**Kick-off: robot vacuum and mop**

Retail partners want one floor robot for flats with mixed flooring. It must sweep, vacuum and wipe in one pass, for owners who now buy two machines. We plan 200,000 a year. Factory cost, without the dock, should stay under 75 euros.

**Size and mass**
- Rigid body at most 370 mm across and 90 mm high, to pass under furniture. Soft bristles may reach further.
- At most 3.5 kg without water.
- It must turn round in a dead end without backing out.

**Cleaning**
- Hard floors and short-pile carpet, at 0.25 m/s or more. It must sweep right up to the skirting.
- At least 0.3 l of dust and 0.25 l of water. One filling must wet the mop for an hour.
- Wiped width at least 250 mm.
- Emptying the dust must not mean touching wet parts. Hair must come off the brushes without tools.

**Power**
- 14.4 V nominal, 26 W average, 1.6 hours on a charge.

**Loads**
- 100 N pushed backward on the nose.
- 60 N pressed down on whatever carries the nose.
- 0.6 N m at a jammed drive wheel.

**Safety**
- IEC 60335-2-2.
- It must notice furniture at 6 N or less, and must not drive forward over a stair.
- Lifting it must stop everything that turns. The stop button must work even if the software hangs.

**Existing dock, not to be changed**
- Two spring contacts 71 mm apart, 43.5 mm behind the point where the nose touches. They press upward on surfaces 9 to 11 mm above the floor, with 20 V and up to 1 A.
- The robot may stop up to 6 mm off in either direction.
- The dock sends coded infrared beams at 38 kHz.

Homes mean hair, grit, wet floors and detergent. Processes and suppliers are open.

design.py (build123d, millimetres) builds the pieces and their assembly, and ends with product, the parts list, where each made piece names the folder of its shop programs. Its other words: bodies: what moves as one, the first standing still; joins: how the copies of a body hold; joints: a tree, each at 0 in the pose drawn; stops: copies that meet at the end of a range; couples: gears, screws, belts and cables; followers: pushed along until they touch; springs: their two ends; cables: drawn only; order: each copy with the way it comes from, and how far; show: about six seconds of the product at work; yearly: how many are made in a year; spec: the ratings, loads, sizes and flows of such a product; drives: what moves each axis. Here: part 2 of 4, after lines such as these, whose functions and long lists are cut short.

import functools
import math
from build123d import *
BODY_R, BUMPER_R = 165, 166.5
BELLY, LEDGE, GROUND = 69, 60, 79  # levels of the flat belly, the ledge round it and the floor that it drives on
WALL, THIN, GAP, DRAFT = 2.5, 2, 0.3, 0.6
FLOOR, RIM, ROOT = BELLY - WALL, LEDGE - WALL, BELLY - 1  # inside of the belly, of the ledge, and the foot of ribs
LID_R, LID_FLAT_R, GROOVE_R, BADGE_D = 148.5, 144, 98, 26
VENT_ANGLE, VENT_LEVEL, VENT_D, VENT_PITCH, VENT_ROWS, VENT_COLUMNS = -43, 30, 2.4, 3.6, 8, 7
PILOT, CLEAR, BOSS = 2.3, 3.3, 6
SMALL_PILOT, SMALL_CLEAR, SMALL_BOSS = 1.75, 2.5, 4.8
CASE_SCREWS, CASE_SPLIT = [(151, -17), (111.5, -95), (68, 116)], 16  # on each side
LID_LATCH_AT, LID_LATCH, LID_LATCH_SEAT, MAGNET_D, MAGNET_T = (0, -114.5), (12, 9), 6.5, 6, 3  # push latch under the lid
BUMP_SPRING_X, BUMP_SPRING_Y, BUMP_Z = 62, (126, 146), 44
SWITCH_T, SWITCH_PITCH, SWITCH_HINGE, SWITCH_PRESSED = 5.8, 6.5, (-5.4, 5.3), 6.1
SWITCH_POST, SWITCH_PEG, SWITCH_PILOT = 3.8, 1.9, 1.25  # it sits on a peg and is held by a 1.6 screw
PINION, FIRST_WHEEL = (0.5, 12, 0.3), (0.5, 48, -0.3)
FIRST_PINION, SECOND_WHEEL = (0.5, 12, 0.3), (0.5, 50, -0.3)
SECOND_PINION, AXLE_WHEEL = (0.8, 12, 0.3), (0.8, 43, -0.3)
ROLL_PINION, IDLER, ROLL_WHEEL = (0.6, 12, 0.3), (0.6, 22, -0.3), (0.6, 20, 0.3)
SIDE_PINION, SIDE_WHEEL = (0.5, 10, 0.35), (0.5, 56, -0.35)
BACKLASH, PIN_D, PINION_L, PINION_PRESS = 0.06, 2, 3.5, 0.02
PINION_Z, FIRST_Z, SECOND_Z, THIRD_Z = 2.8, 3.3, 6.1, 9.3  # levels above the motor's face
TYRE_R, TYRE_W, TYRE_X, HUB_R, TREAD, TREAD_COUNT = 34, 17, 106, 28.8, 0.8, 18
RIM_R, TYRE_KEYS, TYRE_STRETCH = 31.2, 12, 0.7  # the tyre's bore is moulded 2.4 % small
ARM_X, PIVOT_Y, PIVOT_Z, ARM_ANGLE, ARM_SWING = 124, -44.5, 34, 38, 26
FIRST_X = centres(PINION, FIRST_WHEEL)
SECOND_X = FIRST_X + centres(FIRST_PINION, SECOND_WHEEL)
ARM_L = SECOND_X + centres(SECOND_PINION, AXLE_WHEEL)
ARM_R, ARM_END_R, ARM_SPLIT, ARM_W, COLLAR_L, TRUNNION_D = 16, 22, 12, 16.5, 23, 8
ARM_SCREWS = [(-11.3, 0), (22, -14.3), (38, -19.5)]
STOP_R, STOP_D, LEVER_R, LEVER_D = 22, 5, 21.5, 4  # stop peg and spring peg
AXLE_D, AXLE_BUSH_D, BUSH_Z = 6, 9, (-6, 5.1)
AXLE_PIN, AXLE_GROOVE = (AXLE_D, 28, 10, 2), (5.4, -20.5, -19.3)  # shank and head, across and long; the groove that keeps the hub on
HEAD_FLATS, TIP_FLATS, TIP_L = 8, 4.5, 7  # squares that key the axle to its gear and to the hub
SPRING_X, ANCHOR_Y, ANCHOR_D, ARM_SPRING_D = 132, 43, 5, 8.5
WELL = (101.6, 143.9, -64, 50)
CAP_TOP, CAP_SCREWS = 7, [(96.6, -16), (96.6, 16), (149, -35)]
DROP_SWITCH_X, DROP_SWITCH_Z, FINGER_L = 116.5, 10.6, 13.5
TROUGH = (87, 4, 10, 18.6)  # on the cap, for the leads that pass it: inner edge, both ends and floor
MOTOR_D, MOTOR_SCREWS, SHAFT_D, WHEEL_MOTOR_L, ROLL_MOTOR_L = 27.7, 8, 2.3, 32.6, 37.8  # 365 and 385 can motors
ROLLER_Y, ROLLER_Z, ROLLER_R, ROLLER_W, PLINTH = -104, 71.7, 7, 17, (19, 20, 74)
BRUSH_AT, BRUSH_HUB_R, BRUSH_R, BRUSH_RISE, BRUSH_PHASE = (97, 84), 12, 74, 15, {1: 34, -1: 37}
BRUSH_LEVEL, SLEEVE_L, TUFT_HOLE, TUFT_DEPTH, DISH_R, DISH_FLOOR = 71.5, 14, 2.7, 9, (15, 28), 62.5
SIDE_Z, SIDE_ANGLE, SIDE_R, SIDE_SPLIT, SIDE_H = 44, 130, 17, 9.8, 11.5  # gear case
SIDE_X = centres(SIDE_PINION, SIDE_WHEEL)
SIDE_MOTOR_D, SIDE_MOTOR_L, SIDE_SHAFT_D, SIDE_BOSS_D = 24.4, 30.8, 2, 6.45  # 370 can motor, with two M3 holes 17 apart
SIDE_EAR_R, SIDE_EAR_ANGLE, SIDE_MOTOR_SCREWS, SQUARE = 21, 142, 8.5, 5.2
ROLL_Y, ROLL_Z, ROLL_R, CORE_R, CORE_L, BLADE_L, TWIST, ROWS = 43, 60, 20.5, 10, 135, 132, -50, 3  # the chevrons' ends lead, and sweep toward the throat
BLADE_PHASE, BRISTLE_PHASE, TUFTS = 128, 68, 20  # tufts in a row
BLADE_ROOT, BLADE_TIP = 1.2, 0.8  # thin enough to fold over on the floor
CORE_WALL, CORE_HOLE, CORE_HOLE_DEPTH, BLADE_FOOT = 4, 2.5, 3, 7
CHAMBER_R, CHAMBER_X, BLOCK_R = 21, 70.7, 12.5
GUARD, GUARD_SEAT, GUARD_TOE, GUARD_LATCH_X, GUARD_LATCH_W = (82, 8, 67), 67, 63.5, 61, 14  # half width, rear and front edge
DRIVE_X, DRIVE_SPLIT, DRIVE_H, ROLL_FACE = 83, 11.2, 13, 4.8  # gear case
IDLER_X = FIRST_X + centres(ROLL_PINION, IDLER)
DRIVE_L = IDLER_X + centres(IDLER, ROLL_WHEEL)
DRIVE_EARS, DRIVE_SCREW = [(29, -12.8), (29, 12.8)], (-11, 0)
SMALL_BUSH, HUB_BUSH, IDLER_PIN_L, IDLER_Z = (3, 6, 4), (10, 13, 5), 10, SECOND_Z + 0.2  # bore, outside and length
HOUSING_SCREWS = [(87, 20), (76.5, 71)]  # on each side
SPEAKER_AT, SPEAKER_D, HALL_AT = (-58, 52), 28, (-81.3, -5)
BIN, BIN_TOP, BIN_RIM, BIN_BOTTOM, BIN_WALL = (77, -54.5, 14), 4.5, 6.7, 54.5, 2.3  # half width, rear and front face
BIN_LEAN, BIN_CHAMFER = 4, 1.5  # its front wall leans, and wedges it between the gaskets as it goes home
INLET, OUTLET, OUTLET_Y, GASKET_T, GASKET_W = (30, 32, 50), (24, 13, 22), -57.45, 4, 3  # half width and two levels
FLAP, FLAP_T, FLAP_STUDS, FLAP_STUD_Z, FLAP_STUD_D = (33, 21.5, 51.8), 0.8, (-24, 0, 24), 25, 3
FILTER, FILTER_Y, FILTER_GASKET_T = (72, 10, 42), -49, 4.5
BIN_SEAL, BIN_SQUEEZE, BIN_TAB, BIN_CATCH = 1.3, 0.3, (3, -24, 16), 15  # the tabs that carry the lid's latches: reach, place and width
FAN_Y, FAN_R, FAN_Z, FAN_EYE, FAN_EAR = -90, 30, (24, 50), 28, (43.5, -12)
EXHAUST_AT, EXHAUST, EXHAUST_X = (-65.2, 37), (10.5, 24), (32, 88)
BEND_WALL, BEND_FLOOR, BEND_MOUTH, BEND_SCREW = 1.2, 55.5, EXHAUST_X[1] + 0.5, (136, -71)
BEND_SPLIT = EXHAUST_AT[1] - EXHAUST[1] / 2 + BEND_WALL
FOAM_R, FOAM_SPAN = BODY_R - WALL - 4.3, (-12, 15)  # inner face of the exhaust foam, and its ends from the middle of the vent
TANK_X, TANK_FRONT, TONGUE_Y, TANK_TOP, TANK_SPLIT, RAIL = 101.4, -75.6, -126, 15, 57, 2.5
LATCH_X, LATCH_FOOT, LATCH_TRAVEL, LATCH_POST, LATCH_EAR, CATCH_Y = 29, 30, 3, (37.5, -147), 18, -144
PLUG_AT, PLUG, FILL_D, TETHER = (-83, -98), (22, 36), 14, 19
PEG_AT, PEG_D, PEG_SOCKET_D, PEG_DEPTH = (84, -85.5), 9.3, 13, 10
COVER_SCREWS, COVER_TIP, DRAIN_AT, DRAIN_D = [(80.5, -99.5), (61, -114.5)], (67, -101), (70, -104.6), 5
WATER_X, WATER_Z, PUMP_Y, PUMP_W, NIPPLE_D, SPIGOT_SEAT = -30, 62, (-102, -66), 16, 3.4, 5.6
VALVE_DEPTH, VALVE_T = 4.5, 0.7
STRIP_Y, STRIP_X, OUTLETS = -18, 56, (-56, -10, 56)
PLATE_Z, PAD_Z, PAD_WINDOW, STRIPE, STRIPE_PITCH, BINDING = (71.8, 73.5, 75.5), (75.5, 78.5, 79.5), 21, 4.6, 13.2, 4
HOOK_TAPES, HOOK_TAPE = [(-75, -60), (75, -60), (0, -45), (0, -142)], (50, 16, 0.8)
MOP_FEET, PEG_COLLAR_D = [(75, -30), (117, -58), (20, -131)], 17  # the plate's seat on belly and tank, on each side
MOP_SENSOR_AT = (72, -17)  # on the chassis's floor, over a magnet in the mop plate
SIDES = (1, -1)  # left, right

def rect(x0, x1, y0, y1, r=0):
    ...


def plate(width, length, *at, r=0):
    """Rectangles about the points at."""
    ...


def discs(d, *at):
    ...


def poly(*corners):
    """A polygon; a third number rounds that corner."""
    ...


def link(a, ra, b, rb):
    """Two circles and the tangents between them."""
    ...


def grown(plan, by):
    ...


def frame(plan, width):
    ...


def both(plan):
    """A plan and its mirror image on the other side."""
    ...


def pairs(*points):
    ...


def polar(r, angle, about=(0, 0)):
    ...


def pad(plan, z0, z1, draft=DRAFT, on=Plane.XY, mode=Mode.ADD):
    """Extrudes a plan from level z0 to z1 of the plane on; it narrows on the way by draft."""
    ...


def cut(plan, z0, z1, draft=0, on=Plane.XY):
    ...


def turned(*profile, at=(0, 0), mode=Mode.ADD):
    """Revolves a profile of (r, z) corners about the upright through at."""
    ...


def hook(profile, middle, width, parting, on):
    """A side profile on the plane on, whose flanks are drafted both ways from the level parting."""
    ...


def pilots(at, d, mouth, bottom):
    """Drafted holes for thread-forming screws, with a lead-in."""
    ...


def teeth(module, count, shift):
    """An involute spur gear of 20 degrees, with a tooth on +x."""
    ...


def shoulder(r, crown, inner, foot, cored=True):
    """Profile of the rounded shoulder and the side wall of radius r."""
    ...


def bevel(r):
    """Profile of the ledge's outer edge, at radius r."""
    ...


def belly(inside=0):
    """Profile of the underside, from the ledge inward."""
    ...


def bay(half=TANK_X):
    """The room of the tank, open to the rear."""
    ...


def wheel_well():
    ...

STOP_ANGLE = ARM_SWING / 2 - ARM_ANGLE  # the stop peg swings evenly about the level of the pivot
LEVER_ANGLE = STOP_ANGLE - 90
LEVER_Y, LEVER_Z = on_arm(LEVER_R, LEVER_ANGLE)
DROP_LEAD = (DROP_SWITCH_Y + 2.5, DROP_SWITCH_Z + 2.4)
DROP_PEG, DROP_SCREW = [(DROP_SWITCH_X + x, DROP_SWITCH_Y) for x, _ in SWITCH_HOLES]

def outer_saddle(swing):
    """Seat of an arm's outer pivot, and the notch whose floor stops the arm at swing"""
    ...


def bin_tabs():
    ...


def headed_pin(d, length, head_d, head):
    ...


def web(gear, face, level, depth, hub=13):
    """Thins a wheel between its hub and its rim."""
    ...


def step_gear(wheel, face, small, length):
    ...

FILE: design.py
def make_roll_step_gear():
    return step_gear(FIRST_WHEEL, 2.5, ROLL_PINION, SECOND_Z + ROLL_FACE - FIRST_Z - 0.1)


def make_second_gear():
    return step_gear(SECOND_WHEEL, 3, SECOND_PINION, 8.2)


def make_side_step_gear():
    return step_gear(SIDE_WHEEL, 2.5, SIDE_PINION, 6.7)


def make_axle_gear():
    with BuildPart() as gear:
        pad(teeth(*AXLE_WHEEL), 0, 4.8, 0)
        web(AXLE_WHEEL, 4.8, 0, 2.4, 15)
        cut(plate(HEAD_FLATS + 0.02, HEAD_FLATS + 0.02, r=1.3), 4.8, 3)
        cut(discs(AXLE_D - 0.08), 0, 4.8)
    return gear.part


def make_roll_idler():
    with BuildPart() as gear:
        pad(teeth(*IDLER), 0, ROLL_FACE - GAP, 0)
        cut(discs(SMALL_BUSH[1] - 0.06), ROLL_FACE - GAP, ROLL_FACE - GAP - SMALL_BUSH[2])
        cut(discs(SMALL_BUSH[0] + 1), 0, ROLL_FACE)
    return gear.part


def make_roll_gear():
    """Its hub runs in a bush, reaches into the roll's chamber and takes the roll's square peg."""
    end = CHAMBER_X - 0.5 - DRIVE_X - SECOND_Z
    with BuildPart() as gear:
        pad(teeth(*ROLL_WHEEL), 0, ROLL_FACE, 0)
        pad(discs(HUB_BUSH[0] - 0.06), 0, end)
        cut(plate(SQUARE + 0.12, SQUARE + 0.12), end, ROLL_FACE / 2, DRAFT)
    return gear.part


def make_side_output_gear():
    shoulder_z = DISH_FLOOR + 1 - SIDE_Z - SECOND_Z
    with BuildPart() as gear:
        pad(teeth(*SIDE_WHEEL), 0, 3.2, 0)
        web(SIDE_WHEEL, 3.2, 0, 1)
        pad(discs(10), 3.2, SIDE_SPLIT - SECOND_Z - 0.1, 0)
        pad(discs(8), 3.2, shoulder_z)
        pad(plate(SQUARE, SQUARE), shoulder_z, shoulder_z + 8)
        cut(discs(4.4), 0, shoulder_z - 2, DRAFT)
        cut(discs(2.2), shoulder_z - 2, shoulder_z + 6.5, DRAFT)
    return gear.part


# Drive wheels: the arm lies along x with the motor's face at z = 0 and the pivot at the origin
def arm_outline(inside=0):
    """Waisted on the side of the floor, where it passes the belly."""
    pivot, end, lobe = ((0, 0), ARM_R - inside), ((ARM_L, 0), ARM_END_R - inside), (ARM_SCREWS[2], 4.6 - inside)
    core = poly((0, 0), (0, -9), ARM_SCREWS[1], ARM_SCREWS[2], (ARM_L, 0))
    first, second = ((FIRST_X, 0), 14.8 - inside), ((SECOND_X, 0), 15.4 - inside)
    return link(*pivot, *first) + link(*first, *second) + link(*second, *end) + link(*pivot, *lobe) + link(*end, *lobe) + core


def motor_seat(boss_d, screws, clear):
    cut(discs(boss_d + 0.1) + discs(clear, (0, screws), (0, -screws)), 0, THIN)


def make_left_gear_arm():
    axle, lever = (ARM_L, 0), polar(LEVER_R, LEVER_ANGLE)
    with BuildPart() as arm:
        pad(arm_outline(), 0, ARM_SPLIT)
        bosses = [link(at, 3, polar(8, way, at), 3.4) for at, way in zip(ARM_SCREWS, (180, 270, 270))]
        cut(arm_outline(1.8) - bosses, ARM_SPLIT, THIN, DRAFT)
        # Collar round the motor, which is the inner pivot, and lever with the spring's peg and the drop switch's finger
        pad(discs(2 * ARM_R + 0.6) + link((0, 0), 6, polar(ARM_R + 0.5, LEVER_ANGLE + 180), 2), 0, 3.5 - COLLAR_L)
        pad(discs(2 * ARM_R - GAP), 3.5 - COLLAR_L, -COLLAR_L)
        cut(discs(MOTOR_D + GAP), 0, -COLLAR_L, -DRAFT)
        pad(link((0, 0), 9, lever, 3.4) - discs(2 * ARM_R - 2), 0, 2.5, 0)
        pad(discs(LEVER_D + 0.2, lever), 2.5, ARM_W - 0.5)
        pad(discs(LEVER_D + 0.2, lever), 0, -FINGER_L)
        motor_seat(10, MOTOR_SCREWS, 2.8)
        # Seats of gear pins and axle bushes, pilot holes
        pad(discs(5, (FIRST_X, 0)), THIN, FIRST_Z - 0.2, 0)
        pad(discs(5, (SECOND_X, 0)), THIN, SECOND_Z - 0.2)
        cut(discs(PIN_D + 0.04, (FIRST_X, 0)), 0.9, SECOND_Z)
        cut(discs(PIN_D + 0.04, (SECOND_X, 0)), 1.6, SECOND_Z)
        pad(discs(AXLE_BUSH_D + 4, axle), THIN, BUSH_Z[1] + 4)
        pad(discs(AXLE_BUSH_D + 4, axle), 0, BUSH_Z[0])
        cut(discs(AXLE_BUSH_D - 1, axle), BUSH_Z[1], BUSH_Z[0], DRAFT)
        for z in BUSH_Z:
            cut(discs(AXLE_BUSH_D - 0.04, axle), z, z + 4)
        pilots(ARM_SCREWS, SMALL_PILOT, ARM_SPLIT, THIN)
    return arm.part


def make_left_arm_cover():
    inside = ARM_W - 1.8
    with BuildPart() as cover:
        pad(arm_outline(0.13), ARM_SPLIT, ARM_W, 1)
        cut(arm_outline(1.8), ARM_SPLIT, inside)
        # Outer pivot, stop peg, pin seats and sunk screw seats
        pad(discs(TRUNNION_D + 3), ARM_W, ARM_W + 0.9, 0)
        pad(discs(TRUNNION_D), ARM_W + 0.9, ARM_W + 3.6, 0)
        cut(discs(TRUNNION_D - 3.6), inside, ARM_W + 1.8, 1)
        pad(discs(STOP_D, polar(STOP_R, STOP_ANGLE)), ARM_W, ARM_W + 3.4, 0)
        cut(discs(2, polar(STOP_R, STOP_ANGLE)), inside, ARM_W + 1.8, 1)
        pad(discs(5, (FIRST_X, 0)), inside, FIRST_Z + 6.2)
        pad(discs(5, (SECOND_X, 0)), inside, inside - 0.2, 0)
        cut(discs(PIN_D + 0.04, (FIRST_X, 0)), FIRST_Z, 13)
        cut(discs(PIN_D + 0.04, (SECOND_X, 0)), FIRST_Z, 15.7)
        pad(discs(7, *ARM_SCREWS), ARM_SPLIT, inside, 0)
        cut(discs(4.6, *ARM_SCREWS), ARM_W, ARM_SPLIT + 2.3)
        cut(discs(SMALL_CLEAR, *ARM_SCREWS), ARM_SPLIT, ARM_W)
    return cover.part


def switch_lead_hole():
    return Plane.YZ * Pos(*DROP_LEAD, WELL[0] - 40) * Solid.make_cylinder(2, 43)


def make_left_wheel_cap():
    """The upper half of a wheel's well, which shuts the arm's pivots"""
    outline, inside = grown(wheel_well(), -0.35), CAP_TOP + THIN
    edge, start, end, floor = TROUGH
    trough_section = poly((edge, inside), (edge + 1.3, inside), (edge + 1.5, floor), (WELL[0] + 1.4, floor), (WELL[0] + 1.4, PIVOT_Z), (WELL[0] + 0.2, PIVOT_Z),
                          (WELL[0], floor + 1.6), (edge - 0.2, floor + 1.6))
    with BuildPart() as cap:
        pad(outline, PIVOT_Z, CAP_TOP)
        chamfer(cap.edges().group_by(Axis.Z)[0], 1.2)
        for x, y in CAP_SCREWS:
            pad(link((x, y), 3.4, (x + math.copysign(6, ARM_X - x), y), 5), PIVOT_Z, PIVOT_Z - THIN, 0)
        cut(grown(outline, -THIN), PIVOT_Z, inside, DRAFT)
        cut(discs(2 * ARM_R, (PIVOT_Y, PIVOT_Z)), WELL[0] - 1, WELL[0] + WALL + 1, on=Plane.YZ)
        cut(outer_saddle(ARM_SWING), WELL[1] - WALL - 1, WELL[1] + 1, on=Plane.YZ)
        pad(trough_section, -start, -end, 0, Plane.XZ)
        pad(discs(SWITCH_POST, DROP_PEG, DROP_SCREW), inside, DROP_SWITCH_Z, 0)
        pad(discs(SWITCH_PEG, DROP_PEG), DROP_SWITCH_Z, DROP_SWITCH_Z + SWITCH_T / 2, 0)
        pilots([DROP_SCREW], SWITCH_PILOT, DROP_SWITCH_Z, CAP_TOP)
        cut(discs(CLEAR, *CAP_SCREWS), CAP_TOP, PIVOT_Z)
        # The spring is hooked on through a slot, once the cap is screwed down
        slot = link((SPRING_X, PIVOT_Y), ARM_SPRING_D / 2 + 0.5, (SPRING_X, ANCHOR_Y - 1.5), ARM_SPRING_D / 2 + 0.5) + plate(4, 8, (SPRING_X, ANCHOR_Y + 0.8))
        cut(slot, CAP_TOP, LEVER_Z + 2, DRAFT)
        pad(rect(SPRING_X - 1.1, SPRING_X + 1.1, ANCHOR_Y - 1, WELL[3] - 1.5), LEVER_Z + 2, PIVOT_Z - 4)
        pad(discs(ANCHOR_D, (SPRING_X, ANCHOR_Y)), LEVER_Z + 6, CAP_TOP)
        add(switch_lead_hole(), mode=Mode.SUBTRACT)
    return cap.part


def mirrored(piece, about):
    with BuildPart() as other:
        mirror(piece, about)
    return other.part


def make_right_gear_arm():
    return mirrored(make_left_gear_arm(), Plane.XZ)


def make_right_arm_cover():
    return mirrored(make_left_arm_cover(), Plane.XZ)


def make_right_wheel_cap():
    return mirrored(make_left_wheel_cap(), Plane.YZ)


def make_axle():
    _, length, head_d, head = AXLE_PIN
    with BuildPart() as axle:
        add(headed_pin(*AXLE_PIN))
        cut(discs(2 * head_d) - plate(HEAD_FLATS, HEAD_FLATS), 0, head)
        cut(discs(2 * head_d) - plate(TIP_FLATS, TIP_FLATS), -length, TIP_L - length)
        cut(discs(2 * head_d) - discs(AXLE_GROOVE[0]), *AXLE_GROOVE[1:])
    return axle.part


def rim_profile(grow=0):
    """The channel of the tyre, from one face of the wheel to the other"""
    return [(HUB_R + grow, 0), (HUB_R + grow, 1.6), (RIM_R - 0.2 + grow, 1.6), (RIM_R + grow, TYRE_W - 1.6), (HUB_R + grow, TYRE_W - 1.6), (HUB_R + grow, TYRE_W)]


def tyre_keys(mode, grow=0):
    """Grooves across the rim, and the tyre's ribs that lie in them"""
    with PolarLocations(0, TYRE_KEYS, 180 / TYRE_KEYS):
        pad(rect(RIM_R + grow - 1.2, RIM_R + grow + 0.6, -1.2, 1.2), TYRE_W - 1.6, 1.6, -DRAFT, mode=mode)


def make_wheel_hub():
    """A plain face on z = 0."""
    boss, head = ARM_X - TYRE_X + BUSH_Z[0] - 0.2, ARM_X - TYRE_X + THIRD_Z + 3.1
    bore, tip, (_, low, high) = AXLE_D / 2 - 0.015, head - AXLE_PIN[1], AXLE_GROOVE
    with BuildPart() as hub:
        turned((0, 0), *rim_profile(), (HUB_R - 1.2, TYRE_W), (HUB_R - 1.4, THIN), (0, THIN))
        tyre_keys(Mode.SUBTRACT)
        pad(discs(AXLE_D + 5), THIN, boss)
        with PolarLocations(0, 6):
            pad(rect(4, HUB_R, -0.7, 0.7), THIN, boss - 1)
        # A square socket carries the torque, and a bead springs into the axle's groove
        turned((0, tip + TIP_L - 0.1), (bore, tip + TIP_L - 0.1), (bore, head + low), (bore - 0.22, head + low + 0.2), (bore - 0.22, head + high - 0.5),
               (bore, head + high), (bore + 0.3, boss), (0, boss), mode=Mode.SUBTRACT)
        cut(discs(2 * bore) & plate(TIP_FLATS - 0.03, TIP_FLATS - 0.03), tip + TIP_L - 0.1, THIN)
    return hub.part


def make_tyre():
    """Stretched over the hub, with a row of split hexagons between two rows of shoulder blocks."""
    base = TYRE_R - TREAD
    half = math.pi * base / TREAD_COUNT - 0.45
    with BuildPart() as tyre:
        turned((base, 0), (base, TYRE_W), (HUB_R - 1, TYRE_W), (HUB_R - 1, 0))
        middle = Sketch() + [poly((-half, s * 0.4), (half, s * 0.4), (half, s * 2.2), (0, s * 4.6), (-half, s * 2.2)) for s in SIDES]
        edge = Sketch() + [poly((0, s * 3.2), (half, s * 5.6), (half, s * 9), (-half, s * 9), (-half, s * 5.6)) for s in SIDES]
        for plan, start in ((middle, 0), (edge, 180 / TREAD_COUNT)):
            with PolarLocations(0, TREAD_COUNT, start):
                pad(Pos(0, TYRE_W / 2) * plan, base - 1, TYRE_R + 1, 0, Plane.YZ)
        turned((TYRE_R, 0, 1.6), (TYRE_R, TYRE_W, 1.6), *rim_profile(-TYRE_STRETCH)[::-1], mode=Mode.INTERSECT)
        tyre_keys(Mode.ADD, -TYRE_STRETCH)
    return tyre.part


def coil(outer, wire, length):
    with BuildPart() as spring:
        pad(frame(discs(outer), wire), 0, length, 0)
    return spring.part


# Springs as (outer diameter, wire, fitted length)
ARM_SPRING = (ARM_SPRING_D, 1, ANCHOR_Y - ANCHOR_D / 2 - LEVER_Y - LEVER_D / 2 - 0.1)  # between the pegs; its hooks reach on round them
BUMPER_SPRING = (6, 0.4, BUMP_SPRING_Y[1] - BUMP_SPRING_Y[0])
LATCH_SPRING = (6.8, 0.5, LATCH_FOOT + LATCH_TRAVEL - LATCH_EAR - THIN)


def make_arm_spring():
    return coil(*ARM_SPRING)


def make_bumper_spring():
    return coil(*BUMPER_SPRING)


def make_latch_spring():
    return coil(*LATCH_SPRING)


# Side brushes: the gear case lies along x with the motor's face at z = 0
SIDE_EARS = [polar(SIDE_EAR_R, s * SIDE_EAR_ANGLE) for s in SIDES]


def side_outline():
    return link((0, 0), SIDE_R, (SIDE_X, 0), SIDE_R) + [link((0, 0), 6, ear, 3.3) for ear in SIDE_EARS]


def make_side_gear_case():
    with BuildPart() as case:
        pad(side_outline(), 0, SIDE_SPLIT)
        cut(link((0, 0), SIDE_R - 1.7, (SIDE_X, 0), SIDE_R - 1.7), SIDE_SPLIT, THIN, DRAFT)
        motor_seat(SIDE_BOSS_D, SIDE_MOTOR_SCREWS, 3.3)
        pad(discs(5, (SIDE_X, 0)), THIN, FIRST_Z - 0.7, 0)
        cut(discs(PIN_D + 0.04, (SIDE_X, 0)), 0.8, FIRST_Z)
        cut(discs(CLEAR, *SIDE_EARS), SIDE_SPLIT, 0, DRAFT)
    return case.part


def make_side_gear_lid():
    with BuildPart() as lid:
        pad(side_outline(), SIDE_SPLIT, SIDE_H, 0)
        pad(frame(link((0, 0), SIDE_R - 1.8, (SIDE_X, 0), SIDE_R - 1.8), 0.9) - plate(60, 24, (SIDE_X / 2, 0)), SIDE_SPLIT, SIDE_SPLIT - 0.4, 0)
        pad(discs(11.8), SIDE_H, DISH_FLOOR - SIDE_Z)
        cut(discs(8.2), SIDE_SPLIT, DISH_FLOOR - SIDE_Z, DRAFT)
        pad(discs(5, (SIDE_X, 0)), SIDE_H, SIDE_H + 0.8, 0)
        cut(discs(PIN_D + 0.04, (SIDE_X, 0)), SIDE_SPLIT, SIDE_H - 0.6)
        cut(discs(CLEAR, *SIDE_EARS), SIDE_SPLIT, SIDE_H)
    return lid.part


def make_felt_washer():
    with BuildPart() as washer:
        pad(discs(15) - discs(8.2), 0, 1, 0)
    return washer.part


def sleeve_planes():
    """Where each arm leaves the hub, with z along it."""
    rise = math.radians(BRUSH_RISE)
    return [Plane((*polar(BRUSH_HUB_R, a), BRUSH_LEVEL), x_dir=polar(1, a + 90), z_dir=(*polar(math.cos(rise), a), math.sin(rise))) for a in (0, 120, 240)]


def make_brush_hub(drilled=True):
    foot, top = DISH_FLOOR + 1, BRUSH_LEVEL + 6
    with BuildPart() as hub:
        with BuildSketch(Plane.XZ):
            with BuildLine():
                dome = ThreePointArc((BRUSH_HUB_R, BRUSH_LEVEL), (9.2, top - 2), (4.5, top))
                Polyline(dome @ 1, (0, top), (0, foot), (BRUSH_HUB_R - 0.8, foot), dome @ 0)
            make_face()
        revolve(axis=Axis.Z)
        for place in sleeve_planes():
            pad(poly((2.9, 0), (1.6, 2.4), (-1.6, 2.4), (-2.9, 0), (-1.6, -2.4), (1.6, -2.4)), -2, SLEEVE_L, 0, place)
        cut(discs(2 * BRUSH_HUB_R - 5.6) - discs(SQUARE + 5.4), foot, top - 4, 1)
        cut(plate(SQUARE - 0.25, SQUARE - 0.25), foot, top - 3, DRAFT)
        for place in sleeve_planes() if drilled else ():
            with Locations(place.offset(SLEEVE_L - TUFT_DEPTH)):
                Cylinder(TUFT_HOLE / 2, TUFT_DEPTH, align=(Align.CENTER, Align.CENTER, Align.MIN), mode=Mode.SUBTRACT)
                Cone(0, TUFT_HOLE / 2, 0.3 * TUFT_HOLE, align=(Align.CENTER, Align.CENTER, Align.MAX), mode=Mode.SUBTRACT)
    return hub.part


# Main roll: its parts lie along z, the blades along x
def chevron(section):
    """A section in the plane across the roll, twisted from the middle to both ends."""
    start = Plane.YZ * Rot(0, 0, TWIST / 2) * section.face()
    half = Solid.extrude_linear_with_rotation(start, (0, 0, 0), (BLADE_L / 2, 0, 0), -TWIST)
    return [half, half.mirror(Plane.YZ)]


def row_places(count):
    """Places along a chevron row, which lies about +y, with z pointing away from the roll's axis."""
    along = [(k + 0.5) * BLADE_L / count - BLADE_L / 2 for k in range(count)]
    return [Location((x, 0, 0), (TWIST * (0.5 - abs(x) / (BLADE_L / 2)) - 90, 0, 0)) for x in along]


def rows(phase):
    return [Rot(phase + 360 * k / ROWS, 0, 0) for k in range(ROWS)]


def core_hole():
    """A drilled hole in the core, on +z"""
    r, floor = CORE_HOLE / 2, CORE_R - CORE_HOLE_DEPTH
    return Solid.revolve((Plane.XZ * poly((0, floor - 0.6 * r), (r, floor), (r, CORE_R + 0.4), (0, CORE_R + 0.4))).face(), 360, Axis.Z)


CORE_HOLES = [Rot(0, -90, 0) * row * place for row in rows(BRISTLE_PHASE) for place in row_places(TUFTS)]


def make_roll_blade():
    """Moulded on to the core, to which its wide foot fuses."""
    edge = math.degrees(BLADE_FOOT / 2 / CORE_R)
    side = [polar(CORE_R - 2, edge), polar(CORE_R + 1.1, edge + 0.5), (CORE_R + 1.6, BLADE_ROOT / 2), (ROLL_R, BLADE_TIP / 2)]
    with BuildPart() as blade:
        add(chevron(poly(*[(r, -w) for r, w in side], *side[::-1])))
        cut(Rot(0, 0, 180) * discs(2 * CORE_R), -CORE_L / 2, CORE_L / 2, on=Plane.YZ)
    return blade.part


def make_roll_core():
    hole = core_hole()
    with BuildPart() as core:
        pad(frame(discs(2 * CORE_R), CORE_WALL), -CORE_L / 2, CORE_L / 2, 0)
        add([place * hole for place in CORE_HOLES], mode=Mode.SUBTRACT)
    return core.part


def roll_cap():
    """A flange against hair on z = 0, with a spigot that is bonded into the core"""
    bore = CORE_R - CORE_WALL - 0.03
    turned((0, THIN), (BLOCK_R - 0.5, THIN), (BLOCK_R - 0.5, 0), (bore, 0), (bore, -3), (bore - 0.4, -8), (bore - 1.4, -8), (bore - 1.6, 0), (0, 0))


def make_roll_drive_cap():
    with BuildPart() as cap:
        roll_cap()
        pad(plate(SQUARE, SQUARE), THIN, THIN + 4.8)
        cut(discs(2.4), 0, THIN + 3.3, DRAFT)
    return cap.part


def make_roll_idle_cap():
    with BuildPart() as cap:
        roll_cap()
        pad(discs(6.4), 0, -6.8)
        pad(discs(5.6), THIN, THIN + 0.6, 0)
        cut(discs(2.96), THIN + 0.6, -5.2)
    return cap.part


def make_roll_bearing_cap():
    """Lies in the housing's saddle, under the guard"""
    outline = (discs(2 * BLOCK_R) & rect(-20, 20, -20, 0)) + rect(-BLOCK_R, BLOCK_R, 0, GUARD_SEAT - ROLL_Z - 0.1)
    with BuildPart() as cap:
        pad(outline, 0, 5.7)
        cut(grown(outline, -1.6) - discs(9.2), 5.7, 1.6, 1)
        cut(discs(5.96), 0, 4)
        cut(discs(3.6), 4, 4.6)
    return cap.part


def trough(r, x0, x1, lean, mode=Mode.ADD):
    """Half a pipe about the roll, whose sides run on to the guard's seat; the ends and sides lean out by lean."""
    pad(discs(2 * r, (ROLL_Y, ROLL_Z)) & rect(0, 100, 0, ROLL_Z), x0, x1, 0, Plane.YZ, mode)
    pad(rect(x0, x1, ROLL_Y - r, ROLL_Y + r), ROLL_Z, GUARD_SEAT, -lean, mode=mode)


def roll_room(r, x0, x1, lean):
    with BuildPart() as room:
        trough(r, x0 - 1, x1 + 1, lean)
        pad(rect(x0, x1, 0, 100), ROLL_Z, ROLL_Z - 2 * r, DRAFT, mode=Mode.INTERSECT)
        pad(rect(x0, x1, ROLL_Y - r, ROLL_Y + r), ROLL_Z, GUARD_SEAT, -lean)
    return room.part


def bin_front(size, out=0):
    """The plane of the bin's leaning front wall, or out ahead of it, about the middle of a port; its y runs to the floor."""
    lean, level = math.radians(BIN_LEAN), sum(size[1:]) / 2
    y = BIN[2] - (level - BIN_RIM) * math.tan(lean) + out / math.cos(lean)
    return Plane((0, y, level), x_dir=(-1, 0, 0), z_dir=(0, math.cos(lean), math.sin(lean)))


def opening(size, grow=0):
    half, top, bottom = size
    return plate(2 * (half + grow), bottom - top + 2 * grow)


MOUTH = bin_front(INLET, 0.75 * GASKET_T)


def throat(wall=0):
    """The way from the roll's chamber to the bin."""
    half, top, bottom = INLET
    lean, middle, sections = 0.4 if wall else -0.4, (top + bottom) / 2, []
    far = Plane((0, ROLL_Y - 2, middle), x_dir=MOUTH.x_dir, z_dir=MOUTH.z_dir)
    for on, x, z0, z1 in ((MOUTH, half, top, bottom), (far, half + lean, ROLL_Z - CHAMBER_R + 0.6, bottom + lean)):
        side = [(x + wall + (z - top) / 80, z - middle) for z in (z0 - wall, z1 + wall)]
        sections.append(on * poly(*side, *[(-x, z) for x, z in side[::-1]]))
    return Solid.make_loft([section.face().outer_wire() for section in sections], True)


DRIVE_BOSSES = [(ROLL_Y - y, ROLL_Z - DRIVE_L + x) for x, y in DRIVE_EARS]


def make_roll_housing():
    outer = CHAMBER_R + 2.2
    with BuildPart() as housing:
        add(roll_room(outer, -CHAMBER_X - 2.2, CHAMBER_X + 2.2, -DRAFT))
        add(roll_room(BLOCK_R + 2.2, 0.2 - GUARD[0], -CHAMBER_X, -DRAFT))
        add(throat(GASKET_W))
        pad(both(Sketch() + [link(at, 3, (CHAMBER_X - 1.4, ROLL_Y + math.copysign(CHAMBER_R + 0.6, at[1] - ROLL_Y)), 3.1) for at in HOUSING_SCREWS]),
            ROLL_Z, ROLL_Z - THIN, 0)
        pad(discs(BOSS + 0.4, *DRIVE_BOSSES), DRIVE_X, CHAMBER_X + 1, -DRAFT, Plane.YZ)
        add(roll_room(CHAMBER_R, -CHAMBER_X, CHAMBER_X, DRAFT), mode=Mode.SUBTRACT)
        add(throat(), mode=Mode.SUBTRACT)
        trough(BLOCK_R + 0.15, -GUARD[0], 1 - CHAMBER_X, DRAFT, Mode.SUBTRACT)
        trough(5.5, CHAMBER_X - 1, CHAMBER_X + 3, 2, Mode.SUBTRACT)
        cut(discs(PILOT + 0.05, *DRIVE_BOSSES), DRIVE_X, CHAMBER_X + 2.2, DRAFT, Plane.YZ)
        cut(discs(SMALL_CLEAR, *pairs(*HOUSING_SCREWS)), ROLL_Z, ROLL_Z - THIN)
    return housing.part


def drive_outline(inside=0):
    return link((0, 0), 15 - inside, (FIRST_X, 0), 15.2 - inside) + link((IDLER_X - 3, 0), 9.9 - inside, (DRIVE_L, 0), 8.9 - inside)


def drive_plan():
    return drive_outline() + [link((x - 4, y / 2), 5, (x, y), 3.2) for x, y in DRIVE_EARS]


def make_roll_gear_case():  # its gears are greased
    end = CHAMBER_X + 2.6 - DRIVE_X
    with BuildPart() as case:
        pad(drive_plan(), 0, DRIVE_SPLIT)
        cut(drive_outline(1.6), DRIVE_SPLIT, THIN, DRAFT)
        motor_seat(10, MOTOR_SCREWS, 2.8)
        pad(discs(5, (FIRST_X, 0)), THIN, FIRST_Z - 0.2, 0)
        cut(discs(PIN_D + 0.04, (FIRST_X, 0)), 0.9, FIRST_Z)
        pad(discs(13.4, (DRIVE_L, 0)), 0, end)
        pad(discs(HUB_BUSH[1] + 3.4, (DRIVE_L, 0)), THIN, SECOND_Z - 0.2)
        pad(rect(IDLER_X + 2.8, IDLER_X + 5, -2, 2), THIN, SECOND_Z + 0.1)  # keeps the idler off the first wheel
        cut(discs(HUB_BUSH[0] + 0.6, (DRIVE_L, 0)), SECOND_Z, end, 1)  # its narrow gap keeps the dust off the bush
        cut(discs(HUB_BUSH[1] - 0.06, (DRIVE_L, 0)), SECOND_Z, SECOND_Z - 0.2 - HUB_BUSH[2])
        cut(discs(HUB_BUSH[1] + 0.2, (DRIVE_L, 0)), SECOND_Z, SECOND_Z - 2.4, 3)  # leads the bush in
        pad(discs(SMALL_BOSS + 1.4, DRIVE_SCREW), THIN, DRIVE_SPLIT)
        pilots([DRIVE_SCREW], SMALL_PILOT, DRIVE_SPLIT, THIN)
        cut(discs(CLEAR, *DRIVE_EARS), DRIVE_SPLIT, 0, DRAFT)
    return case.part


def idler_pin():
    return Pos(IDLER_X, 0, IDLER_Z) * dowel(SMALL_BUSH[0], IDLER_PIN_L)


def make_roll_gear_cover():
    pin = idler_pin()
    with BuildPart() as cover:
        pad(drive_plan(), DRIVE_SPLIT, DRIVE_H, 0)
        pad(discs(5, (FIRST_X, 0)), DRIVE_SPLIT - 0.3, DRIVE_H + 1.2, 0)
        cut(discs(PIN_D + 0.04, (FIRST_X, 0)), DRIVE_SPLIT - 0.3, DRIVE_H)
        pad(discs(SMALL_BUSH[0] + 4, (IDLER_X, 0)), DRIVE_SPLIT - 0.2, IDLER_Z + IDLER_PIN_L + 1.2)  # the idler's pin is moulded in
        add(pin, mode=Mode.SUBTRACT)
        cut(discs(CLEAR, *DRIVE_EARS) + discs(SMALL_CLEAR, DRIVE_SCREW), DRIVE_SPLIT, DRIVE_H)
    return cover.part


SQUEEGEE_Y, SQUEEGEE_Z, SQUEEGEE_L, GUARD_RIB_X = 18.6, 72.5, 141, 37


def make_roll_guard():
    half, rear, front = GUARD
    seat, top, opening = GUARD_SEAT, 74.5, CHAMBER_X + 0.3
    with BuildPart() as guard:
        pad(rect(-half, half, rear, front, 3), seat, top, 2)
        skids = poly((rear - 1, seat), (rear - 1, BELLY + 0.5), (rear + 14, top, 8), (front - 10, top, 8), (front + 1, BELLY + 0.5), (front + 1, seat))
        pad(skids, -half, half, 0, Plane.YZ, Mode.INTERSECT)
        rails = poly((rear - 1, BELLY + 0.4), (rear + 6, SQUEEGEE_Z), (front - 12, SQUEEGEE_Z), (front + 1, BELLY + 0.4), (front + 1, GROUND), (rear - 1, GROUND))
        cut(rails, -opening, opening, on=Plane.YZ)
        for x in (-GUARD_RIB_X, 0, GUARD_RIB_X):  # fine ribs across the rear bar
            add(hook(poly((rear + 0.5, seat), (rear + 0.6, BELLY + 1.4), (rear + 6, SQUEEGEE_Z + 0.3), (SQUEEGEE_Y - 1.2, SQUEEGEE_Z + 0.3), (SQUEEGEE_Y - 1.1, seat)), x, 1, seat, Plane.YZ))
        cut(rect(-opening, opening, ROLL_Y - CHAMBER_R, ROLL_Y + CHAMBER_R - 0.5), seat, top, -1)
        # Cored from behind
        cut(both(rect(opening + 1.8, half - 1.9, rear + 14, ROLL_Y - 1) + rect(opening + 1.8, half - 1.9, ROLL_Y + 1, front - 11)), seat, top - 2, 1)
        cut(both(rect(opening + 1.8, half - 1.9, rear + 11.5, rear + 14.5) + rect(opening + 1.8, half - 1.9, front - 11.5, front - 4.2)), seat, BELLY + 0.3, 1)
        cut(both(rect(1, opening / 2 - 1, rear + 3.5, SQUEEGEE_Y - 2.4) + rect(opening / 2 + 1, half - 2, rear + 3.5, SQUEEGEE_Y - 2.4)), seat, SQUEEGEE_Z - 2.6, 1)
        cut(plate(SQUEEGEE_L - 0.2, 1.4, (0, SQUEEGEE_Y)), SQUEEGEE_Z + 2, SQUEEGEE_Z - 3)
        pad(plate(1.5, 1.9, (-opening - 6.2, ROLL_Y)), seat, ROLL_Z + 1)  # keeps the roll on its peg
        toe = poly((front - 2.2, seat), (front - 2, GUARD_TOE - 1.6), (front + 1.3, GUARD_TOE - 1.6), (front + 1.3, GUARD_TOE), (front + 0.1, GUARD_TOE), (front, seat))
        catch, bend = BELLY - 6.1, BIN_BOTTOM + 0.8
        latch = poly((rear + 1.4, seat), (rear + 1.1, bend, 3), (1.1, bend, 3), (0.9, catch - 2.2), (0, catch - 0.4), (0, catch), (0.9, catch), (1, BELLY + 3, 0.6),
                     (2.6, BELLY + 3, 0.6), (2.4, bend + 1.3, 1.7), (rear - 0.2, bend + 1.3, 1.7), (rear, seat))
        for s in SIDES:
            add(hook(latch, s * GUARD_LATCH_X, GUARD_LATCH_W, seat, Plane.YZ))
            add(hook(toe, s * (half - 4.5), 3, seat, Plane.YZ))  # under the chassis
    return guard.part


SQUEEGEE = [(-0.8, -3), (0.8, -3), (0.8, 0.2), (3, 0.6), (10.4, 6.4), (9.9, 7.1), (2.2, 1.9), (-0.8, 1.4)]
SQUEEGEE_HOLES, SQUEEGEE_HOLE = pairs((GUARD_RIB_X, 2)), 1.6


def make_squeegee():
    with BuildPart() as lip:
        pad(poly(*SQUEEGEE), -SQUEEGEE_L / 2, SQUEEGEE_L / 2, 0, Plane.YZ)
        cut(discs(SQUEEGEE_HOLE, *SQUEEGEE_HOLES), 0, 4)
    return lip.part


# Dust bin and air way
def bin_plan():
    return rect(-BIN[0], BIN[0], *BIN[1:], 6)


def port(size):
    half, top, bottom = size
    return rect(-half, half, top, bottom)


def bin_ports():
    """The openings of the front wall, with the holes for the flap's studs, and that of the rear wall."""
    front = port(INLET) + discs(FLAP_STUD_D, *[(x, FLAP_STUD_Z) for x in FLAP_STUDS])
    return [[Solid.extrude(Plane.XZ.offset(s * depth - y) * face, (0, s * 40, 0)) for face in plan.faces()]
            for s, y, depth, plan in ((1, BIN[2], 6.2, front), (-1, BIN[1], 3.2, port(OUTLET)))]


def bin_form(inside=0):
    """The outside of the bin, or its room inside the walls."""
    with BuildPart() as form:
        pad(rect(inside - BIN[0], BIN[0] - inside, BIN[1] + inside, BIN[2] + 5), BIN_RIM, BIN_BOTTOM - inside)
        cut(plate(200, 100), 0, 20, on=bin_front(INLET, -inside))
        fillet([edge for edge in form.edges() if edge.bounding_box().size.Z > 20], 6 - inside)
        if not inside:
            chamfer(form.edges().group_by(Axis.Z)[-1], BIN_CHAMFER)
    return form.part


FILTER_TOP, FILTER_FRONT = BIN_BOTTOM - BIN_WALL - FILTER[2], FILTER_Y + FILTER[1] + 1.05  # the front is that of its screen


def make_dust_bin():
    floor, x = BIN_BOTTOM - BIN_WALL, FILTER[0] / 2 + 0.2
    with BuildPart() as box:
        add(bin_form())
        pad(plate(4, 8, *pairs((BIN[0] - 1, BIN_TAB[1]))), BIN_RIM, BIN_CATCH)  # the lid's latches catch under these
        add(bin_form(BIN_WALL), mode=Mode.SUBTRACT)
        guides = rect(x - 1.8, x + WALL, BIN[1] + 1, FILTER_FRONT + WALL) - rect(0, x, BIN[1], FILTER_FRONT)
        pad(both(guides), floor, FILTER_TOP)
        for holes in bin_ports():
            add(holes, mode=Mode.SUBTRACT)
    return box.part


def make_inlet_flap():
    """Hangs over the inlet from three studs; the draught lifts it, and it falls shut on the dirt."""
    r, studs = FLAP_STUD_D / 2, [(x, FLAP_STUD_Z - sum(FLAP[1:]) / 2) for x in FLAP_STUDS]
    with BuildPart() as flap:
        pad(opening(FLAP), 0, -FLAP_T, 0)
        for stud in studs:
            turned((0, 0), (r + 0.15, 0), (r + 0.15, BIN_WALL), (r + 0.6, BIN_WALL), (r - 0.3, BIN_WALL + 1.1), (0, BIN_WALL + 1.1), at=stud)
    return flap.part


BIN_GRIPS = pairs((13, -12))
MAGNET_AT = (8.1 - BIN[0], HALL_AT[1])  # tells the bin sensor that the bin is in


def latch_windows():
    """The mould forms the barbs of the lid's latches through these."""
    return both(rect(BIN[0], BIN[0] + 1.3, BIN_TAB[1] - 5.3, BIN_TAB[1] + 5.3))

def make_bin_lid():
    under = BIN_RIM
    top, front = FILTER_TOP - 0.2, FILTER_FRONT
    wedge = poly((FILTER_Y + 3, under), (FILTER_Y + 3.1, top), (front, top), (front + 0.05, top + 2), (front + 1, top + 3.5), (front + 3, top + 3.5), (front + 3.2, under))
    x, catch = BIN[0] + 1.2, BIN_CATCH + 0.1
    latch = [(x + 0.1, under), (x, catch), (x - 1, catch), (x - 1, catch + 0.6), (x + 0.5, catch + 3.2), (x + 0.6, catch + 5.5), (x + 1.3, catch + 5.5), (x + 1.5, under)]
    with BuildPart() as lid:
        pad(bin_plan() + bin_tabs(), BIN_TOP, under, 0)
        for s in SIDES:  # a latch at each end, which a fingertip pulls off its catch
            add(hook(poly(*[(s * across, z) for across, z in latch[::s]]), -BIN_TAB[1], 10, under, Plane.XZ))
        cut(latch_windows(), BIN_TOP, under)
        pad(plate(2 * BIN[0] - 9, 1.4, (0, -29.5)), under, under + 9)
        pad(frame(grown(bin_plan(), -BIN_WALL - BIN_SEAL), 1.3), under, under + 3, 0)
        for s in SIDES:
            add(hook(wedge, s * 33, 1.6, under, Plane.YZ))  # press the filter on its gasket
        pad(plate(21.6, 27.6, *BIN_GRIPS, r=7), under, BIN_TOP + 12, 3)  # two finger wells
        cut(plate(17.8, 23.8, *BIN_GRIPS, r=5), BIN_TOP, BIN_TOP + 10, 3)
        pad(frame(discs(MAGNET_D + 2.8, MAGNET_AT), 1.3), under, under + MAGNET_T, 0)
    return lid.part


def make_bin_seal():
    """Lies round the lid's skirt, and is drawn unsqueezed."""
    with BuildPart() as seal:
        pad(grown(bin_plan(), BIN_SQUEEZE - BIN_WALL), BIN_RIM, BIN_RIM + 3, 8)
        cut(grown(bin_plan(), -BIN_WALL - BIN_SEAL), BIN_RIM, BIN_RIM + 3)
    return seal.part


def make_filter_gasket():
    with BuildPart() as foam:
        pad(frame(plate(FILTER[0], FILTER[2]), 4), 0, FILTER_GASKET_T, 0)
    return foam.part


def gasket(size):
    with BuildPart() as foam:
        pad(frame(opening(size, GASKET_W), GASKET_W), 0, GASKET_T, 0)
    return foam.part


def make_inlet_gasket():
    return gasket(INLET)


def make_outlet_gasket():
    return gasket(OUTLET)


def hood_room(reach=0):
    """The passage from the bin's outlet to the fan's eye."""
    with BuildPart() as room:
        pad(port(OUTLET), -OUTLET_Y, FAN_EYE / 2 + 2 - FAN_Y, DRAFT, Plane.XZ)
        if reach:
            pad(port(OUTLET), -OUTLET_Y, -OUTLET_Y - reach, 0, Plane.XZ)
    return room.part


def make_intake_hood():
    half, top, bottom = OUTLET
    with BuildPart() as hood:
        pad(rect(-half - THIN, half + THIN, FAN_Y - FAN_EYE / 2 - 4, OUTLET_Y, 1), FAN_Z[0], top - THIN)
        pad(plate(2 * (half + GASKET_W + 0.2), 1.6, (0, OUTLET_Y - 0.8)), bottom + GASKET_W, top - GASKET_W)  # backs the gasket
        pad(discs(FAN_EYE + 0.04, (0, FAN_Y)), FAN_Z[0], FAN_Z[0] + THIN, 0)
        add(hood_room(), mode=Mode.SUBTRACT)
        cut(discs(FAN_EYE - 3, (0, FAN_Y)), FAN_Z[0] + THIN, bottom - 1, DRAFT)
    return hood.part


def make_exhaust_duct():
    with BuildPart() as duct:
        pad(frame(plate(EXHAUST[0] + 3, EXHAUST[1] + 3, r=3), 1.8), 0, EXHAUST_X[1] - EXHAUST_X[0], 0)
    return duct.part


def on_vent(r, along):
    """A point in the plan, r out toward the vent and along from its middle."""
    return polar(along, VENT_ANGLE + 90, polar(r, VENT_ANGLE))


def bend_plan():
    """From the sleeve, between the wheel's well and the tank's bay and round a case screw, to the vent; it runs on past both ends."""
    start, front, rear = EXHAUST_X[1] - 10, EXHAUST_AT[0] + EXHAUST[0] / 2, EXHAUST_AT[0] - EXHAUST[0] / 2
    (x, y), (near, far) = CASE_SCREWS[1], FOAM_SPAN
    return poly((start, front), (start, rear), (97, rear, 20), (107.6, y + 15.5, 12), (107.6, y + 6, 1.6), (x + 6, y + 6, 5.8), (x + 6, y - 4.5, 5.8), (107.6, y - 9, 2),
                on_vent(FOAM_R + 0.6, near), on_vent(FOAM_R + 6, near), on_vent(FOAM_R + 6, far), on_vent(FOAM_R + 0.6, far), (132, -86, 8), (126, -73.4, 8), (93.3, front, 10))


def bend_ends(start=BEND_MOUTH):
    return rect(start, 200, -200, 0) & poly(*[on_vent(r, along) for r, along in ((0, -80), (FOAM_R + 0.5, -80), (FOAM_R + 0.5, 80), (0, 80))])


def make_exhaust_bend():
    spigot, start = EXHAUST_AT[1] + EXHAUST[1] / 2, EXHAUST_X[1] + 2
    depth = lambda wall: poly((0, 0), (0, spigot - wall), (start + wall / 3, spigot - wall), (start + 8 + wall / 3, BEND_FLOOR - wall), (200, BEND_FLOOR - wall), (200, 0))
    with BuildPart() as passage:
        pad(grown(bend_plan(), -BEND_WALL), BEND_SPLIT, BEND_FLOOR)
        pad(depth(BEND_WALL), 0, 200, 0, Plane.XZ, Mode.INTERSECT)
    with BuildPart() as bend:
        pad(bend_plan() & bend_ends(BEND_MOUTH - 1), BEND_SPLIT, BEND_FLOOR)
        cut(rect(0, BEND_MOUTH, -200, 0), 0, BEND_FLOOR)
        pad(depth(0), 0, 200, 0, Plane.XZ, Mode.INTERSECT)
        add(passage.part, mode=Mode.SUBTRACT)
        outlet = plate(*EXHAUST, EXHAUST_AT, r=1.5)  # a spigot for the sleeve
        pad(outlet, BEND_MOUTH, BEND_MOUTH - 6.5, DRAFT, Plane.YZ)
        cut(grown(outlet, -BEND_WALL), BEND_MOUTH - 6.5, BEND_MOUTH, DRAFT, Plane.YZ)
    return bend.part


def make_bend_lid():
    with BuildPart() as lid:
        pad((bend_plan() & bend_ends()) + link(BEND_SCREW, 3, (126, -79), 4), BEND_SPLIT, BEND_SPLIT - BEND_WALL, 0)
        pad(grown(bend_plan(), -BEND_WALL - 0.1) & grown(bend_ends(), -1), BEND_SPLIT, BEND_SPLIT + 0.4, 0)  # locates it for welding
        cut(discs(SMALL_CLEAR, BEND_SCREW), BEND_SPLIT, BEND_SPLIT - BEND_WALL)
    return lid.part


def make_exhaust_foam():
    with BuildPart() as foam:
        pad(rect(*FOAM_SPAN, BEND_SPLIT - THIN, BEND_FLOOR, 1), 0, 4, 0)
    return foam.part


# Water tank
def tank_plan():
    return grown(bay(), -0.4) & discs(2 * BODY_R)


def latch_pocket():
    left, right = pairs(LATCH_POST)
    return rect(-LATCH_X, LATCH_X, -200, CATCH_Y + 5.5) + link(left, 5.6, right, 5.6)


def plug_plan(grow=0):
    return plate(PLUG[0] + grow, PLUG[1] + grow, (0, 0), r=4) - rect(-20, 20, -30, -7) + discs(PLUG[0] + grow, (0, -7))


FILL_AT, TETHER_AT = (0, -7), (0, TETHER - 7)


def tank_room():
    with BuildPart() as room:
        pad(grown(tank_plan(), -WALL), TANK_SPLIT, TANK_TOP + WALL, 0.9)
        cut(grown(latch_pocket(), THIN), TANK_TOP, LATCH_FOOT + LATCH_TRAVEL + THIN, DRAFT)
        with Locations(PLUG_AT):
            cut(plug_plan(2 * THIN), TANK_TOP, TANK_TOP + 2 * THIN)
            cut(discs(FILL_D + 3, FILL_AT), TANK_TOP, TANK_TOP + 7, DRAFT)
    return room.part


def make_tank_top():
    floor = LATCH_FOOT + LATCH_TRAVEL
    with BuildPart() as tank:
        pad(tank_plan(), TANK_SPLIT, TANK_TOP, 0.9)
        chamfer(tank.edges().group_by(Axis.Z)[0], 1)
        pad(both(rect(TANK_X - 2, TANK_X + RAIL - 0.1, -140, TANK_FRONT - 10)) & discs(2 * BODY_R - 0.2), TANK_SPLIT, TANK_SPLIT - 3, 0)  # rails
        add(tank_room(), mode=Mode.SUBTRACT)
        cut(latch_pocket(), TANK_TOP, floor, DRAFT)
        pad(discs(SMALL_BOSS, *pairs(LATCH_POST)), LATCH_EAR, floor, -DRAFT)
        pilots(pairs(LATCH_POST), SMALL_PILOT, LATCH_EAR, floor - 1)
        with Locations(PLUG_AT):
            cut(plug_plan(), TANK_TOP, TANK_TOP + THIN)
            cut(discs(FILL_D, FILL_AT) + discs(3.6, TETHER_AT), TANK_TOP + THIN, TANK_TOP + 7, DRAFT)
    return tank.part


def valve_seat():
    """Hole for the valve's sleeve, counterbored for its outer flange"""
    mouth = Plane((WATER_X, TONGUE_Y - 1.2, WATER_Z), z_dir=(0, 1, 0))
    return Solid.make_cylinder(3.9, 80, mouth).fuse(Solid.make_cylinder(3.1, 4, mouth.offset(-3.2)))


def tank_base_room():
    with BuildPart() as room:
        turned((0, 50), (BODY_R, 50), (BODY_R, LEDGE - THIN), *belly(THIN))
        pad(grown(tank_plan(), -3.6), TANK_SPLIT - 2, BELLY, DRAFT, mode=Mode.INTERSECT)
    return room.part


def make_tank_base():
    with BuildPart() as base:
        turned((0, TANK_SPLIT), (BODY_R, TANK_SPLIT), *bevel(BODY_R), *belly())
        pad(grown(bay(), -0.4), TANK_SPLIT, BELLY, DRAFT, mode=Mode.INTERSECT)
        pad(grown(tank_plan(), -WALL - 0.1), TANK_SPLIT, TANK_SPLIT - 1.5, 0)  # tongue that locates the top for welding
        add(tank_base_room(), mode=Mode.SUBTRACT)
        pad(discs(PEG_SOCKET_D + 3.2, *pairs(PEG_AT)), BELLY - THIN, BELLY - PEG_DEPTH - 1.6)
        cut(discs(PEG_SOCKET_D, *pairs(PEG_AT)), BELLY, BELLY - PEG_DEPTH, DRAFT)
        cut(discs(PEG_SOCKET_D + 1.2, *pairs(PEG_AT)), BELLY, BELLY - 0.7, 45)
        pad(discs(SMALL_BOSS + 0.4, *COVER_SCREWS), BELLY - THIN, BELLY - 7.6)
        pilots(COVER_SCREWS, SMALL_PILOT, BELLY, BELLY - 6.3)
        pad(discs(DRAIN_D + 9.4, DRAIN_AT), BELLY - THIN, BELLY - 3.2, 0)
        cut(discs(DRAIN_D + 7, DRAIN_AT), BELLY, BELLY - 1.6)
        cut(discs(DRAIN_D, DRAIN_AT), BELLY, BELLY - 3.2)
        add(valve_seat(), mode=Mode.SUBTRACT)
    return base.part


def make_drain_cover():
    a, b = COVER_SCREWS
    with BuildPart() as cover:
        pad(link(a, 5, b, 5) + link(a, 5, COVER_TIP, 4.4) + link(b, 5, COVER_TIP, 4.4), BELLY, BELLY + THIN, 0)
        cut(discs(4.6, a, b), BELLY + THIN, BELLY + 1.1)
        cut(discs(SMALL_CLEAR, a, b), BELLY, BELLY + THIN)
    return cover.part


def make_drain_gasket():
    with BuildPart() as ring:
        pad(discs(DRAIN_D + 6.2) - discs(DRAIN_D), 0, 2, 0)
    return ring.part


def make_fill_plug():
    with BuildPart() as plug:
        pad(plug_plan(-0.6), 0.2, THIN, 0)
        turned((0, THIN), (FILL_D / 2 + 0.3, THIN), (FILL_D / 2 + 0.3, 5.5), (FILL_D / 2 - 0.5, 6.8), (0, 6.8), at=FILL_AT)
        cut(discs(FILL_D - 3.6, FILL_AT), 6.8, THIN, 1)
        turned((0, THIN), (2, THIN), (2, 5), (1.2, 6.5), (0, 6.5), at=TETHER_AT)
        cut(discs(1.3, FILL_AT), 0, THIN)  # lets air in as the water leaves
    return plug.part


def make_tank_latch():
    half, nose = LATCH_X - 0.5, LID_R + 2.1
    with BuildPart() as latch:
        profile = shoulder(BODY_R, LID_R + 1.2, nose, LATCH_FOOT)
        turned((nose, 2.7), *profile[3:7], (nose + 2.1, 5), (nose + 1.9, LATCH_EAR + THIN), (nose - 0.2, LATCH_EAR + THIN))
        pad(rect(-half, half, -200, -100), LATCH_FOOT, 0, DRAFT, mode=Mode.INTERSECT)
        # Tongue with the catch, and ears that slide on the tank's posts
        inside = discs(2 * nose + 2)
        pad(rect(-20, 20, -200, CATCH_Y + 4.5) & inside, 10, 12, 0)
        pad(poly((CATCH_Y + GAP, 10), (CATCH_Y + GAP + 0.1, 7), (CATCH_Y + 1.2, 7), (CATCH_Y + 4.5, 10)), -19, 19, 0, Plane.YZ)
        pad(both(link(LATCH_POST, 5.2, (half - 1, LATCH_POST[1] - 0.5), 2)), LATCH_EAR, LATCH_EAR + THIN, 0)
        cut(discs(SMALL_BOSS + 0.5, *pairs(LATCH_POST)), LATCH_EAR, LATCH_EAR + THIN)
    return latch.part


def make_valve_sleeve():
    """Buttoned into the tank's wall by two flanges; it seals on the spigot and holds the slit valve and the strainer"""
    bore = NIPPLE_D / 2 - 0.2
    with BuildPart() as sleeve:
        turned((1.9, 0), (3.8, 0), (3.8, 0.8), (3.3, 0.8), (3.3, 3.7), (3.8, 3.7), (3.8, 4.6), (3.3, 4.6), (3.3, 6.4), (2.1, 6.4), (2.1, VALVE_DEPTH),
               (bore, VALVE_DEPTH), (bore, 1))
    return sleeve.part


def make_peg_grommet():
    """Its bead springs into the groove of a peg of the mop plate"""
    bore, bead, outer = PEG_D / 2 + 0.2, PEG_D / 2 - 0.4, PEG_SOCKET_D / 2
    with BuildPart() as grommet:
        turned((bore, 0), (outer, 0), (outer + 0.2, 1), (outer + 0.2, PEG_DEPTH), (bore + 0.5, PEG_DEPTH), (bore, PEG_DEPTH - 1), (bore, PEG_DEPTH / 2 + 1.3),
               (bead, PEG_DEPTH / 2 + 0.5), (bead, PEG_DEPTH / 2 - 0.5), (bore, PEG_DEPTH / 2 - 1.3))
    return grommet.part


# Water line
def make_water_spigot():
    """z = 0 lies on the inside of the bay's wall, and +z points at the tank."""
    r, body = NIPPLE_D / 2, SPIGOT_SEAT / 2 - 0.05
    with BuildPart() as spigot:
        turned((0.65, 2.4), (0.76, -7), (r - 0.1, -7), (r + 0.1, 0), (body, 0), (body, 2.4), (3.7, 2.4), (3.7, 3.4), (r + 0.1, 3.4), (r, 7), (r - 0.1, 7.8), (0.72, 7.8))
    return spigot.part


def strip_plan(r=4):
    return link((-STRIP_X, STRIP_Y), r, (STRIP_X, STRIP_Y), r)


MANIFOLD_SPLIT, MANIFOLD_NIPPLE = BELLY - 1.4, 7


def manifold_bore():
    return Plane.XZ * Pos(WATER_X, WATER_Z, 1 - STRIP_Y) * Solid.make_cylinder(0.65, 30)


def make_water_manifold():
    with BuildPart() as manifold:
        pad(strip_plan(), MANIFOLD_SPLIT, FLOOR - 2.6)
        pad(plate(7, 7.6, (WATER_X, STRIP_Y)), FLOOR - 2.6, WATER_Z - 3)
        pad(plate(7, 5, *pairs((STRIP_X + 4.5, STRIP_Y))), FLOOR, FLOOR - 1.6, 0)  # welded to the chassis
        pad(discs(NIPPLE_D + 0.1, (WATER_X, WATER_Z)), 3 - STRIP_Y, 4 + MANIFOLD_NIPPLE - STRIP_Y, 1, Plane.XZ)
        cut(strip_plan(1.8), MANIFOLD_SPLIT, MANIFOLD_SPLIT - 1.8)
        cut(plate(3.4, 3.4, (WATER_X, STRIP_Y)), MANIFOLD_SPLIT, WATER_Z - 1.4, DRAFT)
        add(manifold_bore(), mode=Mode.SUBTRACT)
    return manifold.part


def make_outlet_strip():
    at = [(x, STRIP_Y) for x in OUTLETS]
    with BuildPart() as strip:
        pad(strip_plan(), MANIFOLD_SPLIT, BELLY, 0)
        pad(discs(3.4, *at), BELLY, BELLY + 0.8, 20)
        cut(discs(5.6, *at) - discs(3.6, *at), BELLY, BELLY - 0.3)
        pad(plate(6, 3.4, *pairs((STRIP_X - 10, STRIP_Y))) - plate(6, 1.4, *pairs((STRIP_X - 10, STRIP_Y))), MANIFOLD_SPLIT, MANIFOLD_SPLIT - 0.6, 0)
        cut(discs(1.1, *at), MANIFOLD_SPLIT, BELLY + 1)
    return strip.part


# Mop
@functools.cache
def pad_outline():
    side = [(91, -5, 9), (98, -43, 6), (134, -43, 12), (160, -92), (160, -200)]
    with BuildSketch() as outline:
        add(poly(*side, *[(-x, *rest) for x, *rest in side[::-1]]))
        Circle(BODY_R - 1, mode=Mode.INTERSECT)
        fillet([v for v in outline.vertices() if abs(v.X) > 142], 14)
    return outline.sketch


def pad_window(grow=0):
    return plate(2 * (PAD_WINDOW + grow), 2 * (PAD_WINDOW + grow), (0, ROLLER_Y), r=5 + grow)


def make_mop_plate():
    ribs, back, face = PLATE_Z
    outline = grown(pad_outline(), -2.5)
    with BuildSketch() as cells:
        with Locations((0, -80)):
            with HexLocations(17, 11, 6):
                RegularPolygon(16.4, 6, major_radius=False)
    with BuildPart() as carrier:
        pad(outline, back, face, 0)
        keep_off = discs(44, DRAIN_AT) + plate(130, 10, (0, STRIP_Y)) + discs(MAGNET_D + 1.5, MOP_SENSOR_AT)
        pad(outline - ((cells.sketch + keep_off) & grown(outline, -1.4)) + pad_window(1.9), back, ribs, 0)  # rim and honeycomb
        cut(pad_window(0.5) + plate(12, 6, *pairs((STRIP_X, STRIP_Y)), r=2.5) + plate(32, 6, (0, STRIP_Y), r=2.5), ribs, face)
        pad(frame(discs(PEG_COLLAR_D, *pairs(PEG_AT)) + discs(6, *pairs(*MOP_FEET)), 1.4), back, BELLY)  # seated on these, it presses the pad on the floor
        pad(frame(discs(MAGNET_D + 2.8, MOP_SENSOR_AT), 1.3), back, back - MAGNET_T)  # seat of the magnet that tells the mop sensor that the plate is on
        r, bead = PEG_D / 2, BELLY - PEG_DEPTH / 2
        for at in pairs(PEG_AT):
            turned((0, back), (r + 0.1, back), (r + 0.02, bead + 1.6), (r - 0.2, bead + 0.8), (r - 0.2, bead - 0.5), (r, bead - 1), (r, BELLY - 7), (r - 1, BELLY - 8.6),
                   (0, BELLY - 8.6), at=at)
        cut(discs(PEG_D - 3.4, *pairs(PEG_AT)), face, BELLY - 6.8, DRAFT)
        cut(plate(HOOK_TAPE[0] + 0.6, HOOK_TAPE[1] + 0.6, *HOOK_TAPES), face, face - HOOK_TAPE[2] + 0.2)
    return carrier.part


def pad_plan():
    return grown(pad_outline(), -0.6) - pad_window(0.6)


def make_mop_pad():
    with BuildPart() as cloth:
        pad(pad_plan(), *PAD_Z[:2], 0)
    return cloth.part
